**Background**

We are a wholesaler of drone parts. Clubs and small survey operators build their own long-range FPV quadcopters from our stock, and they now ask for 13-inch propellers and large battery packs. We need the bare frame as a bolted kit. The customer adds motors, propellers, electronics and battery.

**Goals**

- Carry four motors, each pulling up to 45 N, with 330 mm propeller discs at least 5 mm apart at rest. No motor may rise more than 10 mm at full thrust.
- Carry a 2 kg battery pack on a 2 kg aircraft.
- Set down at 0.5 m/s on hard ground, at 4 kg, with no metal touching.
- Let the owner change a broken arm in the field with hand tools, without unwiring the flight boards.
- Keep the propellers clear of the body when seen from above.

**Constraints**

- 5,000 frames a year, at a middle price.
- Bare frame no heavier than 550 g.
- Without propellers, it fits a case well of 560 x 420 x 70 mm.
- Motors: four M4 screws on a 30 mm circle, with a shaft screw in the middle that needs a 12 mm hole.
- Flight boards and video transmitter: 30.5 mm square for M3 and 20 mm square for M2.
- Camera: 19 mm wide, M2 side screws, tilt adjustable from 0 to 40 degrees.
- Aerial socket: needs an 8 mm hole and two M2 screws 12.2 mm apart.
- Used outdoors, with dust, wet grass and vibration.
- The maker is a sheet-routing workshop with a small assembly bench. It must start with the sheet grades that it now stocks, and has no assembly jigs.

**Design reasoning**

**What the frame has to carry**

Full throttle gives 4 x 45 = 180 N on a 4 kg aircraft. Half of that mass is the pack, so the deck under it sees 90 N. Each arm sees 45 N upward at its tip. A landing at 0.5 m/s brings in ½ x 4 x 0.5² = 0.5 J.

**Where the four propellers go**

1. *A wide rectangle of motors, 455 mm across and 338 mm front to rear.* The discs then clear each other by 338 - 330 = 8 mm. The body comes nearest at the corners of its nose, 211 mm from a motor and so 211 - 165 = 46 mm outside the disc. A square of 338 mm a side would bring the discs some 7 mm over those corners. To clear them as well as here, a square needs about 417 mm a side, and with the motor pads it no longer fits the case's 420 mm.

2. *Four separate arms.* A one-piece cross needs a blank of about 506 x 378 mm, most of it waste, and one broken arm scraps it. Separate arms nest closely on the sheet. One shape serves all corners, because the front left and rear right arms lie face down.

**Sheet and arm section**

3. *Arms 8 mm thick, tapering from 19 mm wide at the body to 15.4 mm at the motor pad.* The free length from plate edge to motor is 238 mm. With a mean width of 17.4 mm, I = 17.4 x 8³ / 12 = 740 mm⁴.

4. *Phenolic laminate for every flat piece, with a shortfall that I state openly.* It is the fibre sheet that the maker stocks, and it routes cleanly. At about 8 GPa, an arm rises 45 x 238³ / (3 x 8,000 x 740) = 34 mm at full thrust, where 10 mm is allowed. I see three ways out:
   - Phenolic arms 12 mm thick reach 10 mm, but add about 135 g and bring the frame to some 625 g.
   - Aluminium arms thinned to 6 mm rise 9 mm, but bring it to about 610 g.
   - Carbon fibre and epoxy laminate at 55 GPa rises 5 mm at the same thickness, and keeps the frame near 535 g. The give of the clamping plates comes on top, and must be worked out before release.

   Only the third can meet both limits, and the maker doesn't stock it. I therefore set the sections to suit carbon. Frames in phenolic can be assembled and fitted out, but must not fly. Every flat piece of a frame for sale must therefore be cut from the carbon laminate, and phenolic ones stay in the workshop for trial assembly. Carbon sheet costs more, and its dust needs extraction.

**Holding an arm by its root**

5. *The root is clamped between two 3 mm plates.* At the two root screws the moment is 45 N x 0.244 m = 11 N m. The net section there is about 15.7 mm wide, so the stress is 11,000 / (15.7 x 8² / 6) = 66 MPa. The plates turn the moment into a couple between the root screws and the inner tip of the root, 38 mm further in: about 290 N.

6. *A third screw holds the tail.* It sits 18 mm behind the root screws in a closer 3.2 mm hole, and runs on upward as a stud for the flight boards. The four roots stand 0.05 mm off both centre planes. They almost touch, and so roughly set each other's angle.

7. *Four braces tie the arms into a rectangle.* An arm's three root screws lie within 24 mm of each other, and hold it poorly against swinging in its plane. The braces bolt to lugs 110.5 mm in from the motor. They are 3 mm thick and slotted at their wide ends.

**Battery above, boards between**

8. *A 2 mm deck stands on eight 35 mm posts.* A pack slung below would need long legs. The stack screws leave 22.5 mm of thread above their nuts, enough for two boards on 8 mm grommets and a 4 mm lock nut, 20 mm in all. Between the middle posts, 75 mm apart, the pack bends the deck with 45 x 37.5 - 45 x 15.5 = 990 N mm. Over a section of 48 x 2 mm that is 31 MPa.

9. *A 3 mm studded rubber pad lifts the pack over the deck screws.* Their heads stand 1.65 mm high, so 1.35 mm remains with the studs pressed flat.

10. *Two upright plates hold the camera.* They stand 19 mm apart, located by tabs. They are 0.05 mm taller than the posts, so the deck clamps them without screws, if routing and turning hold that difference: to be measured on first pieces. A 2.5 mm lip doubles the floor under the nose.

**Feet**

11. *A 12 mm foam foot sits under each arm, 42 mm in from the motor.* That gives a stance of about 386 x 290 mm. Feet under the 67 mm wide body would let it tip. The brace screws' tips stand 6 mm off the ground and the root screws' heads 7.35 mm.

**Making 5,000 a year**

- Flat pieces: routed. A laser burns the resin, and blanking would need a die for each outline. Inside corners suit 1.5 to 3 mm cutters, and tab slots have 1.6 mm corner reliefs.
- Posts: turned from aluminium 6061-T6, tapped M3 and anodised black.
- Battery pad: EPDM, pressed in a mould that parts at its flat back.
- Feet: self-adhesive EVA foam, cut on a steel-rule die.
- Bought: 24 press-in M3 nuts of stainless steel and 40 M3 button-head screws of A2 stainless, all with a 2 mm hexagon. Blackened screws would rust in wet grass, and wet carbon laminate would corrode zinc-plated nuts.

**Leads**

Motor leads lie along the tops of the arms. The battery lead leaves between the rear posts, which leave a gap of 26 mm. Sharp routed edges would chafe the leads, so the maker breaks the outlines and windows of every flat piece, and the main plate's 8 mm hole for the receiver's leads, with abrasive paper before any nut is pressed in. The nut holes stay sharp.

**Assembly and service**

1. Press eight nuts into the main plate and four into each brace.
2. Hang each arm under the main plate on its stack screw. Fit the lower plate over the screw heads, then the four short root screws, all finger-tight.
3. Bolt on the braces, which draw the arms to their angles.
4. Add the nose lip and the posts with their screws.
5. On a flat table, with equal diagonals, tighten the stack, root and brace screws to 1 N m. Every screw gets thread locker before it is driven.
6. Stand the camera plates in their slots, fit the deck, then stick on the pad and feet.

To change an arm, the owner takes off one board nut, then the stack screw, two root screws and four brace screws. The stack screw comes out through a 6.2 mm hole in the lower plate. The arm slides out while the other three studs hold the boards.

**Check against the brief**

The model below still has phenolic sheet. No frame can be released before that is changed to the carbon laminate, which the maker doesn't stock and the buyer has yet to allow.

| Target | Verdict |
|---|---|
| Discs 5 mm apart at rest | Met: 8 mm |
| Motor rise of 10 mm at 45 N | **Missed: 34 mm in phenolic.** Carbon laminate would give 5 mm, plus the clamp's share, not yet worked out |
| 2 kg pack | Deck at 31 MPa; missed in flight, because the arms carry it too |
| Landing at 0.5 m/s | **Missed:** phenolic arms and feet let the body drop about 15 mm, and 7.35 mm is free. With carbon it is about 5 mm, to which the clamp's share must be added, still to be tested |
| Arm change in the field | Met: seven screws and one nut, besides the motor's own four screws |
| Propellers clear of the body | Met: 46 mm |
| 550 g | To be weighed: about 490 g in phenolic, but 535 g in carbon, and a slightly denser sheet would use up the 15 g left |
| 560 x 420 x 70 mm | Met: 506 x 378 x 63.3 mm bare; motors may stand 50 mm above the arms |
| Motor, board, camera and aerial faces | Met: 4.3 mm holes on a 30 mm circle round a 12 mm hole; 30.5 and 20 mm squares; 19 mm gap with a 40 degree slot; 8 mm hole with two of 2.2 mm, 12.2 mm apart |
| 5,000 a year | Flat pieces suit routing without dies; rate to be tested |
| Middle price | Not costed: carbon sheet and routing time must be priced before release |
| Dust, wet grass and vibration | To be tested: screws and press nuts are of stainless steel against rust, and thread locker holds the screws. The 1 N m and the thread locker's cure have still to be checked on A2 screws, and the posts' anodising against wet carbon |
| Stocked sheet, no jigs | Sheet: **missed**, as the stocked phenolic serves for assembly only. May the maker buy in carbon for the start? Jigs: met, the braces set the arms' angles on a flat table |

One more trade-off is mine. There are no dowels, so squareness depends on measuring the diagonals. Strength stays open until the sheet is carbon: 66 MPa in the arm root, with an estimated 80 MPa in the clamping plates, is probably more than phenolic bears repeatedly, another reason not to fly it.

design.py (build123d, millimetres) builds the pieces and their assembly, and ends with product, the parts list, where each made piece names the folder of its shop programs. Its other words: joins: how the copies of a body hold; order: each copy with the way it comes from, and how far; part_of: the larger machine; carries: the load of its use; yearly: how many are made in a year; spec: the ratings, loads, sizes and flows of such a product; tools: tool points with their payload.

FILE: design.py
"""Mark4 V3 Pro frame for a 13-inch long-range FPV quadcopter.

It is sold without motors or electronics, and has no moving joint. The kit's two loose battery straps and its
printed aerial mount are not fitted.
"""

import math

from build123d import *


# X is to the right, Y toward the nose. An outline is a list of corners (x, y, radius).

CARBON_SHEET = "3K T300 carbon fibre and epoxy, 0/90 plies under twill faces"
LAMINATE = "phenolic laminate"

# Sheets and levels
ARM_T = 8
PLATE_T = 3
BRACE_T = 3
TOP_T = 2
CAMERA_T = 2.5
LIP_T = 2.5
POST_L = 35
DAMPER_T = 12
ARM_Z = DAMPER_T
MAIN_Z = ARM_Z + ARM_T
POST_Z = MAIN_Z + PLATE_T
TOP_Z = POST_Z + POST_L
DECK_Z = TOP_Z + TOP_T

# Holes and fits
M2_CLEAR, M3_CLEAR, M4_CLEAR = 2.4, 3.4, 4.3  # ISO 273
M3_CLOSE = 3.2  # ISO 273 fine
M3, M3_PITCH = 3, 0.5
LEAD_IN = 0.3
NUT_HOLE = 4.25  # left sharp: the nut has the lead-in, and bears on all the face round the hole
TAB_PLAY = 0.1
RELIEF_D = 1.6  # corner relief of a tab slot

# Motor faces: M4 on a 30 mm bolt circle, for 42 mm outrunners
MOTOR_X, MOTOR_Y = 455 / 2, 338 / 2
MOTOR_PCD = 30
SHAFT_HOLE = 12
ARM_ANGLE = 34.5

# Board faces: the 30.5 mm M3 and 20 mm M2 squares of flight stacks and video transmitters
BOARD_M3, BOARD_M2 = 30.5, 20
VTX_Y = -63.5
ACCESS_M3, ACCESS_M2 = 6.2, 4.4  # pass an M3 button head, and an M2 socket or pan head

# Screws through the body, right-hand side
ROOT_NUT = (29, 27)
ROOT_POST = (23, 37.5)
FRONT_POST = (26.5, 89)
REAR_POST = (16, -99.5)

# Arm, measured from its motor axis: u outward, v across
LUG_U = -110.5
LUG_PITCH = (8, 22)  # four brace screws
LUG_HALF = [(13, 8.2, 2), (7, 15.5, 2), (-8, 15.5, 4), (-15, 8.5, 2)]  # from the lug's middle
MOTOR_PAD_HALF = [(29, 4.5, 6), (9, 18, 10), (0, 12.8, 2), (-10, 19, 11), (-20, 7.7, 2)]
MOTOR_PAD_WINDOW = [(23.5, 0, 1.8), (13.5, 3.9, 2), (10, 0, 2)]
ROOT_NECK = [(-240, 9.8), (-247, -9.5)]  # where the two long edges end under the plates
# The root fills its quarter of the clamp. The stack screw is its pilot and, 18 mm behind the two root screws, holds its
# tail against the main plate; the two faces that butt on the neighbours clock it.
ROOT_PLAY = 0.05  # each of these faces stands this far off its centre plane
ROOT_TAIL = [(15, 42, 4), (ROOT_PLAY, 30, 2), (ROOT_PLAY, ROOT_PLAY, 3), (23, ROOT_PLAY, 2), (24, 16, 6)]  # in frame coordinates

# Braces, measured along them from the middle and across from the inner edge
BRACE_END_U, BRACE_END_V = 10, 5  # tip of a slanted end, from the lug's middle
END_BRACE = dict(inset=107.5, width=7, flare_from=61, flare_to=(135.5, 15.3), slot=[(92.5, 4.8, 1.3), (115.5, 4.8, 2), (122.5, 10.2, 1.5), (92.5, 7.6, 1.3)])
SIDE_BRACE = dict(inset=130, width=8, flare_from=34, flare_to=(103.5, 21.3), slot=[(60, 6.5, 1.3), (87, 6.5, 2), (94, 16.5, 1.3), (60, 9.4, 1.3)])

# Main plate and nose lip
NOSE_HALF = [(0, 105, 12), (8, 102, 12), (19, 105, 10), (28, 100.5, 10), (31.5, 86.5, 5)]
MAIN_HALF = [*NOSE_HALF, (26.5, 81, 3), (27.5, 46, 4), (34, 28, 5), (30.5, 17, 12), (30.5, -17, 12), (34, -28, 5), (28.5, -45, 3), (29, -54, 2),
             (23.5, -60, 3), (23.5, -73, 2), (30.5, -78.5, 3), (24.5, -84, 2), (23.5, -103.5, 3), (15, -103.5, 10), (0, -100, 50)]
LIP_HALF = [*NOSE_HALF, (26.5, 82, 2)]  # doubler under the nose
NOSE_WINDOW = [(0, 81.5, 2), (5.5, 77.5, 2), (5.5, 66.5, 2), (0, 62.5, 2)]
TAIL_WINDOW = [(0, -76, 2), (8, -80.5, 2), (6.5, -95.5, 2)]
VTX_SLOT = [(0, -52.5, 1.5), (3, -55, 2), (3, -72, 2), (0, -74.5, 1.5)]
EAR_PITCH, EAR_D = (52, 30), 3  # tie holes beside the transmitter bay
LEAD_HOLE_D, LEAD_HOLE_Y = 8, 51  # way for the receiver's leads
TIE_PITCH, TIE_Y, TIE_D = 8, 59, 2

# Lower plate, one quarter
LOWER_QUARTER = [(23, 43, 8), (28, 40.5, 4), (34, 26.5, 4), (30.5, 17, 12), (30, 12.5, 1), (28.5, 11, 2)]  # each side is stepped in for a 20 mm strap
KEEL_Y = 38.5  # two accessory holes on the centre line

# Top plate
TOP_HALF = [(9.5, 92, 8), (9.5, 101.5, 1), (27, 101.5, 10), (31.5, 87, 5), (25.5, 80.5, 3), (27, 35, 3), (24, 30, 3), (24, -29, 3), (27.5, -34, 3),
            (27, -43, 3), (23, -49.5, 4), (20.5, -103, 2), (13, -103, 2), (11, -96, 3), (6, -93.5, 6)]
DECK_FRONT_WINDOW = [(0, 82, 1.5), (4.5, 78, 2), (4.5, 53, 2), (0, 49, 1.5)]
DECK_REAR_WINDOW = [(0, -42.5, 1.5), (8, -50, 2), (5.5, -71.5, 2), (0, -75.5, 1.5)]
AERIAL_Y, AERIAL_D, AERIAL_PITCH, AERIAL_SCREW = -85.5, 8, 12.2, 2.2  # two-hole SMA flange, with M2 screws

# Camera plate: y along the frame, height above the main plate. 19 mm micro camera, M2 side screws
CAMERA_GAP = 19
CAMERA_X = (CAMERA_GAP + CAMERA_T) / 2
CAMERA_NIP = 0.05  # the shoulders stand this much above the posts, so the deck is sprung over them and clamps the plates
CAMERA_H = POST_L + CAMERA_NIP
TAB_L = 6
LOWER_TABS = (73.5, 97.5)
UPPER_TAB = 88
TAB_SHORT = 0.3  # the lower tabs end inside the main plate, clear of the nose lip
TAB_CHAMFER = 0.5
CAMERA_NOSE = [(104, 0, 1), (111, 17, 8), (104.5, POST_L + TOP_T, 1), (102.5, POST_L + TOP_T, 0.5), (102.5, CAMERA_H, 1)]  # the horn guards the deck's edge
CAMERA_TAIL = [(80, CAMERA_H, 0.5), (80, 31, 1), (91, 25, 5), (91, 12, 5), (72, 12, 4), (68, 8, 4), (68, 0, 0.5)]  # hollow for the camera's plug
CAMERA_PIVOT = (104, POST_L / 2)
TILT_R, TILT_RANGE = 8, 40  # slot for the camera's second screw

# Post
POST_D, POST_WAIST, POST_END, POST_CONE = 6, 4.6, 6.5, 2
POST_THREAD, POST_DRILL, POST_DRILL_DEPTH = 7.5, 2.5, 9.5

# Battery pad and arm dampers
PAD_SIZE, PAD_Y, PAD_R = (25, 62), 3.5, 1
PAD_T = 3  # with its studs pressed flat it still holds the pack 1.3 mm above the deck screws
STUD_D, STUD_H, STUD_PITCH = 1.2, 0.3, 2.3
DAMPER_SIZE, DAMPER_U = (32, 14), -42

# Bought fasteners
NUT_D, NUT_H, NUT_SHANK_L = 5.56, 1.5, 1.53  # broaching nut KFS2-M3
NUT_SHANK_D = 4.3  # the knurl is 4.68 over its crests and cuts its own seat
HEAD_D, HEAD_H, HEAD_RIM, HEAD_TOP, KEY_AF, KEY_DEPTH = 5.7, 1.65, 0.25, 2.6, 2, 1.1  # ISO 7380 M3
DOME_R = 3
# The stack screws leave 22.5 mm of thread above their nuts: two boards on 8 mm grommets, an air gap and a lock nut.
SCREW_L = {"Root screw": 16, "Long root screw": 20, "Stack screw": 35, "Brace screw": 14, "Nose screw": 12, "Tail screw": 8, "Deck screw": 8}

QUADRANTS = [(-1, 1), (1, 1), (1, -1), (-1, -1)]  # front left, front right, rear right, rear left


def on_arm(u, v):
    """Frame coordinates of a point of the front right arm."""
    p = Vector(u, v).rotate(Axis.Z, ARM_ANGLE)
    return MOTOR_X + p.X, MOTOR_Y + p.Y


def in_arm(x, y):
    """Arm coordinates of a point in the front right quarter of the frame."""
    p = Vector(x - MOTOR_X, y - MOTOR_Y).rotate(Axis.Z, -ARM_ANGLE)
    return p.X, p.Y


def four(x, y):
    return [(sx * x, sy * y) for sx, sy in QUADRANTS]


def pair(x, y):
    return [(-x, y), (x, y)]


POSTS = four(*ROOT_POST) + pair(*FRONT_POST) + pair(*REAR_POST)
STACK = four(BOARD_M3 / 2, BOARD_M3 / 2)


def across_y(half):
    """A whole outline from its right half."""
    return half + [(-x, y, r) for x, y, r in reversed(half) if x]


def across_x(half):
    """A whole outline from its upper half."""
    return half + [(x, -y, r) for x, y, r in reversed(half) if y]


def outline(corners):
    """A sketch through the corners, each rounded to its own radius."""
    with BuildSketch(mode=Mode.PRIVATE) as sketch:
        with BuildLine():
            Polyline([c[:2] for c in corners], close=True)
        make_face()
        for x, y, radius in corners:
            if radius:
                fillet(sketch.vertices().sort_by_distance((x, y, 0))[0], radius)
    return sketch.sketch


def tab_slots(ys):
    """A sketch of the slots for both camera plates' tabs, with corners relieved for the cutter."""
    wide, long = CAMERA_T + TAB_PLAY, TAB_L + TAB_PLAY
    with BuildSketch(mode=Mode.PRIVATE) as sketch:
        with Locations([p for y in ys for p in pair(CAMERA_X, y)]):
            Rectangle(wide, long)
            with GridLocations(wide, long - RELIEF_D, 2, 2):
                Circle(RELIEF_D / 2)
    return sketch.sketch


def top_rims(plate):
    """The edges round all openings that a plate's upper face has so far."""
    return [edge for rim in plate.faces().sort_by(Axis.Z)[-1].inner_wires() for edge in rim.edges()]


def lug_holes(side):
    """Arm coordinates of one brace's two screws: side 1 is the end brace's, -1 the side brace's."""
    return [(LUG_U + way * LUG_PITCH[0] / 2, side * LUG_PITCH[1] / 2) for way in (1, -1)]


def make_arm():
    """One shape for all four corners: the front left and rear right arms lie face down."""
    edge = MOTOR_PAD_HALF + [(LUG_U + u, v, r) for u, v, r in LUG_HALF]
    root = [(*ROOT_NECK[0], 3), *[(*in_arm(x, y), r) for x, y, r in ROOT_TAIL], (*ROOT_NECK[1], 0)]
    with BuildPart() as arm:
        extrude(outline(edge + root + [(u, -v, r) for u, v, r in reversed(edge) if v]), ARM_T, dir=(0, 0, 1))
        extrude(outline(across_x(MOTOR_PAD_WINDOW)), ARM_T, both=True, mode=Mode.SUBTRACT)
        Hole(SHAFT_HOLE / 2)
        with PolarLocations(MOTOR_PCD / 2, 4, start_angle=45):
            Hole(M4_CLEAR / 2)
        with Locations(lug_holes(1) + lug_holes(-1) + [in_arm(*ROOT_NUT), in_arm(*ROOT_POST)]):
            Hole(M3_CLEAR / 2)
        with Locations(in_arm(BOARD_M3 / 2, BOARD_M3 / 2)):
            Hole(M3_CLOSE / 2)
        with Locations(in_arm(BOARD_M2 / 2, BOARD_M2 / 2)):
            Hole(ACCESS_M2 / 2)
    return arm.part


def brace(side, inset, width, flare_from, flare_to, slot):
    """A tie between two arms, nut side up, with its straight inner edge on the X axis."""

    def place(u, v):
        x, y = on_arm(u, v)
        return (x, y - inset) if side > 0 else (y, x - inset)

    start, end = place(LUG_U, side * BRACE_END_V), place(LUG_U + BRACE_END_U, side * BRACE_END_V)
    heel = start[0] - start[1] * (end[0] - start[0]) / (end[1] - start[1])
    with BuildPart() as tie:
        extrude(outline(across_y([(heel, 0, 3), (*end, 3), (*flare_to, 3), (flare_from, width, 30)])), BRACE_T, dir=(0, 0, 1))
        for way in (1, -1):
            extrude(outline([(way * x, y, r) for x, y, r in slot]), BRACE_T, both=True, mode=Mode.SUBTRACT)
        with Locations([p for hole in lug_holes(side) for p in pair(*place(*hole))]):
            Hole(NUT_HOLE / 2)
    return tie.part


def make_end_brace():
    return brace(1, **END_BRACE)


def make_side_brace():
    return brace(-1, **SIDE_BRACE)


def make_main_plate():
    """The floor above the arm roots: camera bay, flight stack and transmitter bay."""
    with BuildPart() as plate:
        extrude(outline(across_y(MAIN_HALF)), PLATE_T, dir=(0, 0, 1))
        extrude(tab_slots(LOWER_TABS), PLATE_T, mode=Mode.SUBTRACT)
        chamfer(top_rims(plate), LEAD_IN)
        for window in (NOSE_WINDOW, VTX_SLOT, TAIL_WINDOW):
            extrude(outline(across_y(window)), PLATE_T, both=True, mode=Mode.SUBTRACT)
        with Locations(four(*ROOT_NUT) + STACK):
            Hole(NUT_HOLE / 2)
        with Locations(POSTS):
            Hole(M3_CLEAR / 2)
        with Locations((0, 0), (0, VTX_Y)), GridLocations(BOARD_M2, BOARD_M2, 2, 2):
            Hole(M2_CLEAR / 2)
        with Locations((0, VTX_Y)), GridLocations(BOARD_M3, BOARD_M3, 2, 2):
            Hole(M3_CLEAR / 2)
        with Locations((0, VTX_Y)), GridLocations(*EAR_PITCH, 2, 2):
            Hole(EAR_D / 2)
        with Locations((0, LEAD_HOLE_Y)):
            Hole(LEAD_HOLE_D / 2)
        with Locations(pair(TIE_PITCH / 2, TIE_Y)):
            Hole(TIE_D / 2)
    return plate.part


def make_lower_plate():
    """The clamp under the arm roots."""
    with BuildPart() as plate:
        extrude(outline(across_y(across_x(LOWER_QUARTER))), PLATE_T, dir=(0, 0, 1))
        with Locations(four(*ROOT_NUT) + four(*ROOT_POST) + [(0, KEEL_Y), (0, -KEEL_Y)]):
            Hole(M3_CLEAR / 2)
        with GridLocations(BOARD_M3, BOARD_M3, 2, 2):
            Hole(ACCESS_M3 / 2)
        with GridLocations(BOARD_M2, BOARD_M2, 2, 2):
            Hole(ACCESS_M2 / 2)
    return plate.part


def make_top_plate():
    """The battery deck, underside up: the tabs enter its slots from that side."""
    with BuildPart() as plate:
        extrude(outline(across_y(TOP_HALF)), TOP_T, dir=(0, 0, 1))
        extrude(tab_slots([UPPER_TAB]), TOP_T, mode=Mode.SUBTRACT)
        chamfer(top_rims(plate), LEAD_IN)
        for window in (DECK_FRONT_WINDOW, DECK_REAR_WINDOW):
            extrude(outline(across_y(window)), TOP_T, both=True, mode=Mode.SUBTRACT)
        with Locations(POSTS):
            Hole(M3_CLEAR / 2)
        with Locations((0, AERIAL_Y)):
            Hole(AERIAL_D / 2)
        with Locations(pair(AERIAL_PITCH / 2, AERIAL_Y)):
            Hole(AERIAL_SCREW / 2)
    return plate.part


def make_nose_lip():
    with BuildPart() as lip:
        extrude(outline(across_y(LIP_HALF)), LIP_T, dir=(0, 0, 1))
        with Locations(pair(*FRONT_POST)):
            Hole(M3_CLEAR / 2)
    return lip.part


def tab(middle, base, height):
    """Corners of a tab with a chamfered tip, in the order in which an anticlockwise outline meets them."""
    way = math.copysign(1, height)
    flank = [(TAB_L / 2, base, 0), (TAB_L / 2, base + height - way * TAB_CHAMFER, 0), (TAB_L / 2 - TAB_CHAMFER, base + height, 0)]
    return [(middle + way * x, y, r) for x, y, r in across_y(flank)]


def make_camera_plate():
    """Clamped between main plate and deck, and located by three tabs; reliefs beside the tabs let the shoulders seat."""
    tabs_below = [corner for y in LOWER_TABS for corner in tab(y, 0, -PLATE_T + TAB_SHORT)]
    with BuildPart() as plate:
        extrude(outline(tabs_below + CAMERA_NOSE + tab(UPPER_TAB, CAMERA_H, TOP_T - CAMERA_NIP) + CAMERA_TAIL), CAMERA_T, dir=(0, 0, 1))
        with Locations([(y, 0) for y in LOWER_TABS] + [(UPPER_TAB, CAMERA_H)]), GridLocations(TAB_L + RELIEF_D, 0, 2, 1):
            Hole(RELIEF_D / 2)
        with Locations(CAMERA_PIVOT):
            Hole(M2_CLEAR / 2)
        with BuildSketch():
            with BuildLine():
                swing = CenterArc(CAMERA_PIVOT, TILT_R, 180, TILT_RANGE)
            SlotArc(swing, M2_CLEAR)
        extrude(amount=CAMERA_T, mode=Mode.SUBTRACT)
    return plate.part


def make_post():
    """A waisted standoff, tapped M3 at both ends."""
    r, waist = POST_D / 2, POST_WAIST / 2
    point = POST_DRILL_DEPTH + POST_DRILL / 2 / math.tan(math.radians(59))
    half = [(0, point), (POST_DRILL / 2, POST_DRILL_DEPTH), (POST_DRILL / 2, POST_THREAD), (M3 / 2, POST_THREAD), (M3 / 2, LEAD_IN), (M3 / 2 + LEAD_IN, 0),
            (r - LEAD_IN, 0), (r, LEAD_IN), (r, POST_END), (waist, POST_END + POST_CONE)]
    with BuildPart() as post:
        with BuildSketch(Plane.XZ):
            with BuildLine():
                Polyline(half + [(x, POST_L - z) for x, z in reversed(half)], close=True)
            make_face()
        revolve(axis=Axis.Z)
    return post.part


def make_battery_pad():
    """Self-adhesive, with a field of studs in staggered rows that grip the pack."""
    columns, rows = (int((size - STUD_D) / STUD_PITCH) + 1 for size in PAD_SIZE)
    with BuildPart() as pad:
        with BuildSketch():
            RectangleRounded(*PAD_SIZE, PAD_R)
        extrude(amount=PAD_T)
        with BuildSketch(Plane.XY.offset(PAD_T)):
            for less in (0, 1):
                with GridLocations(STUD_PITCH, STUD_PITCH, columns - less, rows - less):
                    Circle(STUD_D / 2)
        extrude(amount=STUD_H)
    return pad.part


def make_damper():
    """A foot of firm self-adhesive EVA foam: 250 kg/m3, 0.5 MPa at a quarter of its thickness."""
    with BuildPart() as damper:
        with BuildSketch():
            SlotOverall(*DAMPER_SIZE)
        extrude(amount=DAMPER_T)
    return damper.part


def make_press_nut():
    """Broaching nut for laminates: the body stands on z = 0 and the knurled shank bites into the hole below."""
    with BuildPart() as nut:
        Cylinder(NUT_D / 2, NUT_H, align=(Align.CENTER, Align.CENTER, Align.MIN))
        Cylinder(NUT_SHANK_D / 2, NUT_SHANK_L, align=(Align.CENTER, Align.CENTER, Align.MAX))
        ends = nut.edges().filter_by(GeomType.CIRCLE).sort_by(Axis.Z)
        chamfer([ends[0], ends[-1]], LEAD_IN)
        Hole(M3 / 2)
    return nut.part


def make_screw(length):
    """ISO 7380 M3 button head; the head bears on z = 0."""
    with BuildPart() as screw:
        with BuildSketch(Plane.XZ):
            with BuildLine():
                Polyline((HEAD_TOP / 2, HEAD_H), (0, HEAD_H), (0, -length), (M3 / 2 - LEAD_IN, -length), (M3 / 2, LEAD_IN - length), (M3 / 2, 0), (HEAD_D / 2, 0), (HEAD_D / 2, HEAD_RIM))
                RadiusArc((HEAD_TOP / 2, HEAD_H), (HEAD_D / 2, HEAD_RIM), DOME_R)
            make_face()
        revolve(axis=Axis.Z)
        with BuildSketch(Plane.XY.offset(HEAD_H)):
            RegularPolygon(KEY_AF / 2, 6, major_radius=False)
        extrude(amount=-KEY_DEPTH, mode=Mode.SUBTRACT)
    return screw.part


def at(places, z, down=False):
    """Upright places at one level, or places turned face down."""
    return [Location((x, y, z), (180 * down, 0, 0)) for x, y in places]


def arm_place(sx, sy, z, thickness):
    """Where a flat piece that is drawn in arm coordinates lies in one quarter of the frame."""
    face_down = sx * sy < 0
    return Location((sx * MOTOR_X, sy * MOTOR_Y, z + thickness * face_down), (180 * (sy < 0), 180 * (sx < 0), 0)) * Rot(0, 0, ARM_ANGLE)


def brace_screws():
    """Four screws a brace: front, rear, right, left."""
    end, side = ([on_arm(*hole) for hole in lug_holes(which)] for which in (1, -1))
    return [(sx * x, sy * y) for sy in (1, -1) for x, y in end for sx in (1, -1)] + [(sx * x, sy * y) for sx in (1, -1) for x, y in side for sy in (1, -1)]


if __name__ == "__main__":
    arm, end_brace, side_brace, post, damper = make_arm(), make_end_brace(), make_side_brace(), make_post(), make_damper()
    camera_plate, nut = make_camera_plate(), make_press_nut()
    screw = {name: make_screw(length) for name, length in SCREW_L.items()}
    assembly = Compound(children=[
        Location((0, 0, MAIN_Z)) * make_main_plate(),  # Main plate-1
        Location((0, 0, ARM_Z - PLATE_T)) * make_lower_plate(),  # Lower plate-1
        Location((0, 0, DECK_Z), (0, 180, 0)) * make_top_plate(),  # Top plate-1
        Location((0, 0, MAIN_Z - LIP_T)) * make_nose_lip(),  # Nose lip-1
        *[arm_place(sx, sy, ARM_Z, ARM_T) * arm for sx, sy in QUADRANTS],  # Arm
        *[Rot(0, 0, turn) * Location((0, END_BRACE["inset"], ARM_Z), (0, 180, 0)) * end_brace for turn in (0, 180)],  # End brace
        *[Rot(0, 0, turn) * Location((0, SIDE_BRACE["inset"], ARM_Z), (0, 180, 0)) * side_brace for turn in (-90, 90)],  # Side brace
        *[Plane.YZ.offset(x - CAMERA_T / 2).location * Pos(0, POST_Z) * camera_plate for x in (-CAMERA_X, CAMERA_X)],  # Camera plate
        *[place * post for place in at(POSTS, POST_Z)],  # Post
        Location((0, PAD_Y, DECK_Z)) * make_battery_pad(),  # Battery pad-1
        *[arm_place(sx, sy, 0, DAMPER_T) * Pos(DAMPER_U, 0) * damper for sx, sy in QUADRANTS],  # Damper
        *[place * nut for place in at(four(*ROOT_NUT) + STACK, POST_Z) + at(brace_screws(), ARM_Z - BRACE_T, down=True)],  # Press nut
        *[place * screw["Root screw"] for place in at(four(*ROOT_NUT), ARM_Z - PLATE_T, down=True)],  # Root screw
        *[place * screw["Long root screw"] for place in at(four(*ROOT_POST), ARM_Z - PLATE_T, down=True)],  # Long root screw
        *[place * screw["Stack screw"] for place in at(STACK, ARM_Z, down=True)],  # Stack screw
        *[place * screw["Brace screw"] for place in at(brace_screws(), MAIN_Z)],  # Brace screw
        *[place * screw["Nose screw"] for place in at(pair(*FRONT_POST), MAIN_Z - LIP_T, down=True)],  # Nose screw
        *[place * screw["Tail screw"] for place in at(pair(*REAR_POST), MAIN_Z, down=True)],  # Tail screw
        *[place * screw["Deck screw"] for place in at(POSTS, DECK_Z)],  # Deck screw
    ])

CARBON = {"material": LAMINATE, "finish": "#242628 plastic"}
UP, DOWN = [0, 0, 1], [0, 0, -1]
AIRCRAFT_KG, PACK_KG = 2, 2
THRUST = 45


def copies(name, count, first=1):
    return [f"{name}-{first + n}" for n in range(count)]


BRACES = copies("End brace", 2) + copies("Side brace", 2)
NUTS_IN = {"Main plate-1": copies("Press nut", 8), **{tie: copies("Press nut", 4, first=9 + 4 * k) for k, tie in enumerate(BRACES)}}
POST_SCREWS = copies("Long root screw", 4) + copies("Nose screw", 2) + copies("Tail screw", 2)


def screwed_on(piece, way, screws, screw_way):
    """Two steps of the order: one hand brings and holds the piece, the other drives its screws."""
    return [{"put": [piece], "from": way, "travel": 30}, {"put": screws, "from": screw_way, "travel": 50}]


product = {
    "name": "Mark4 V3 Pro 13-inch long-range FPV quadcopter frame",
    "yearly": 5000,
    "part_of": "13-inch FPV quadcopter",
    "pieces": {
        "Arm": {"folder": "arm", **CARBON},
        "Main plate": {"folder": "main_plate", **CARBON},
        "Lower plate": {"folder": "lower_plate", **CARBON},
        "Top plate": {"folder": "top_plate", **CARBON},
        "End brace": {"folder": "end_brace", **CARBON},
        "Side brace": {"folder": "side_brace", **CARBON},
        "Camera plate": {"folder": "camera_plate", **CARBON},
        "Nose lip": {"folder": "nose_lip", **CARBON},
        "Post": {"folder": "post", "material": "aluminium 6061-T6", "finish": "black anodised"},
        "Battery pad": {"folder": "battery_pad", "material": "rubber EPDM", "finish": "black rubber"},
        "Damper": {"folder": "damper", "material": "foam", "finish": "black foam"},
        "Press nut": {"bought": "knurled broaching nut KFS2-M3", "material": "stainless steel", "finish": "stainless steel", "grams": 0.35,
                      "threads": [{"male": False, "d": M3, "pitch": M3_PITCH, "from": [0, 0, NUT_H], "to": [0, 0, -NUT_SHANK_L]}]},
        **{name: {"bought": f"ISO7380 M3x{length} fully threaded", "material": "stainless steel A2", "finish": "stainless steel"} for name, length in SCREW_L.items()},
    },
    "joins": [
        *[[nut, plate, "press"] for plate, nuts in NUTS_IN.items() for nut in nuts],
        # Pad and dampers are peeled and stuck on by their own adhesive backing
        ["Battery pad-1", "Top plate-1", "glue"],
        *[[damper, arm, "glue"] for damper, arm in zip(copies("Damper", 4), copies("Arm", 4))],
    ],
    # Each piece gets its screws before the next one comes. The lower plate finds its place over the stack screws' heads.
    # Stack and root screws stay finger-tight until the braces have drawn the arms to their angles. Then, on a flat table
    # and with the diagonals equal, the stack, root and brace screws are tightened in that order, crosswise.
    "order": [
        {"put": ["Main plate-1"]},
        {"put": NUTS_IN["Main plate-1"], "from": UP, "travel": 10},
        *[step for arm, screw in zip(copies("Arm", 4), copies("Stack screw", 4)) for step in screwed_on(arm, DOWN, [screw], DOWN)],
        *screwed_on("Lower plate-1", DOWN, copies("Root screw", 4), DOWN),
        *[{"group": tie.lower(), "steps": [{"put": [tie]}, {"put": NUTS_IN[tie], "from": DOWN, "travel": 10}]} for tie in BRACES],
        *[step for k, tie in enumerate(BRACES) for step in screwed_on("@" + tie.lower(), DOWN, copies("Brace screw", 4, first=1 + 4 * k), UP)],
        {"put": ["Nose lip-1"], "from": DOWN, "travel": 20},  # it lies on the upturned frame until the front posts come
        *[step for post, screw in zip(copies("Post", 8), POST_SCREWS) for step in screwed_on(post, UP, [screw], DOWN)],
        {"put": copies("Camera plate", 2), "from": UP, "travel": 45},
        *screwed_on("Top plate-1", UP, copies("Deck screw", 8), UP),
        {"put": ["Battery pad-1"], "from": UP, "travel": 10},
        {"put": copies("Damper", 4), "from": DOWN, "travel": 15},
    ],
    # The kit has no drives, boards or cables: motors bolt to the pads, boards go on the stack screws, and leads lie along the arms.
    "tools": [{"on": "Battery pad-1", "at": [0, PAD_Y, DECK_Z + PAD_T + STUD_H], "payload_kg": PACK_KG}],
    "carries": [{"on": ["Battery pad-1"], "newtons": 4 * THRUST * PACK_KG / (AIRCRAFT_KG + PACK_KG)}],  # the pack in a full-throttle climb
    "spec": {
        "grams": 490,
        "size": [505, 386, 53.3 + (DAMPER_T - PLATE_T - HEAD_H) + (PAD_T + STUD_H - HEAD_H)],
        "mates": [["Main plate-1", f"holes {BOARD_M3}"], ["Main plate-1", f"holes {BOARD_M2}"], *[[arm, f"PCD {MOTOR_PCD}"] for arm in copies("Arm", 4)]],
        "loads": [{"on": arm, "newtons": THRUST, "way": UP, "at": [x, y, MAIN_Z]} for arm, (x, y) in zip(copies("Arm", 4), four(MOTOR_X, MOTOR_Y))],
    },
}
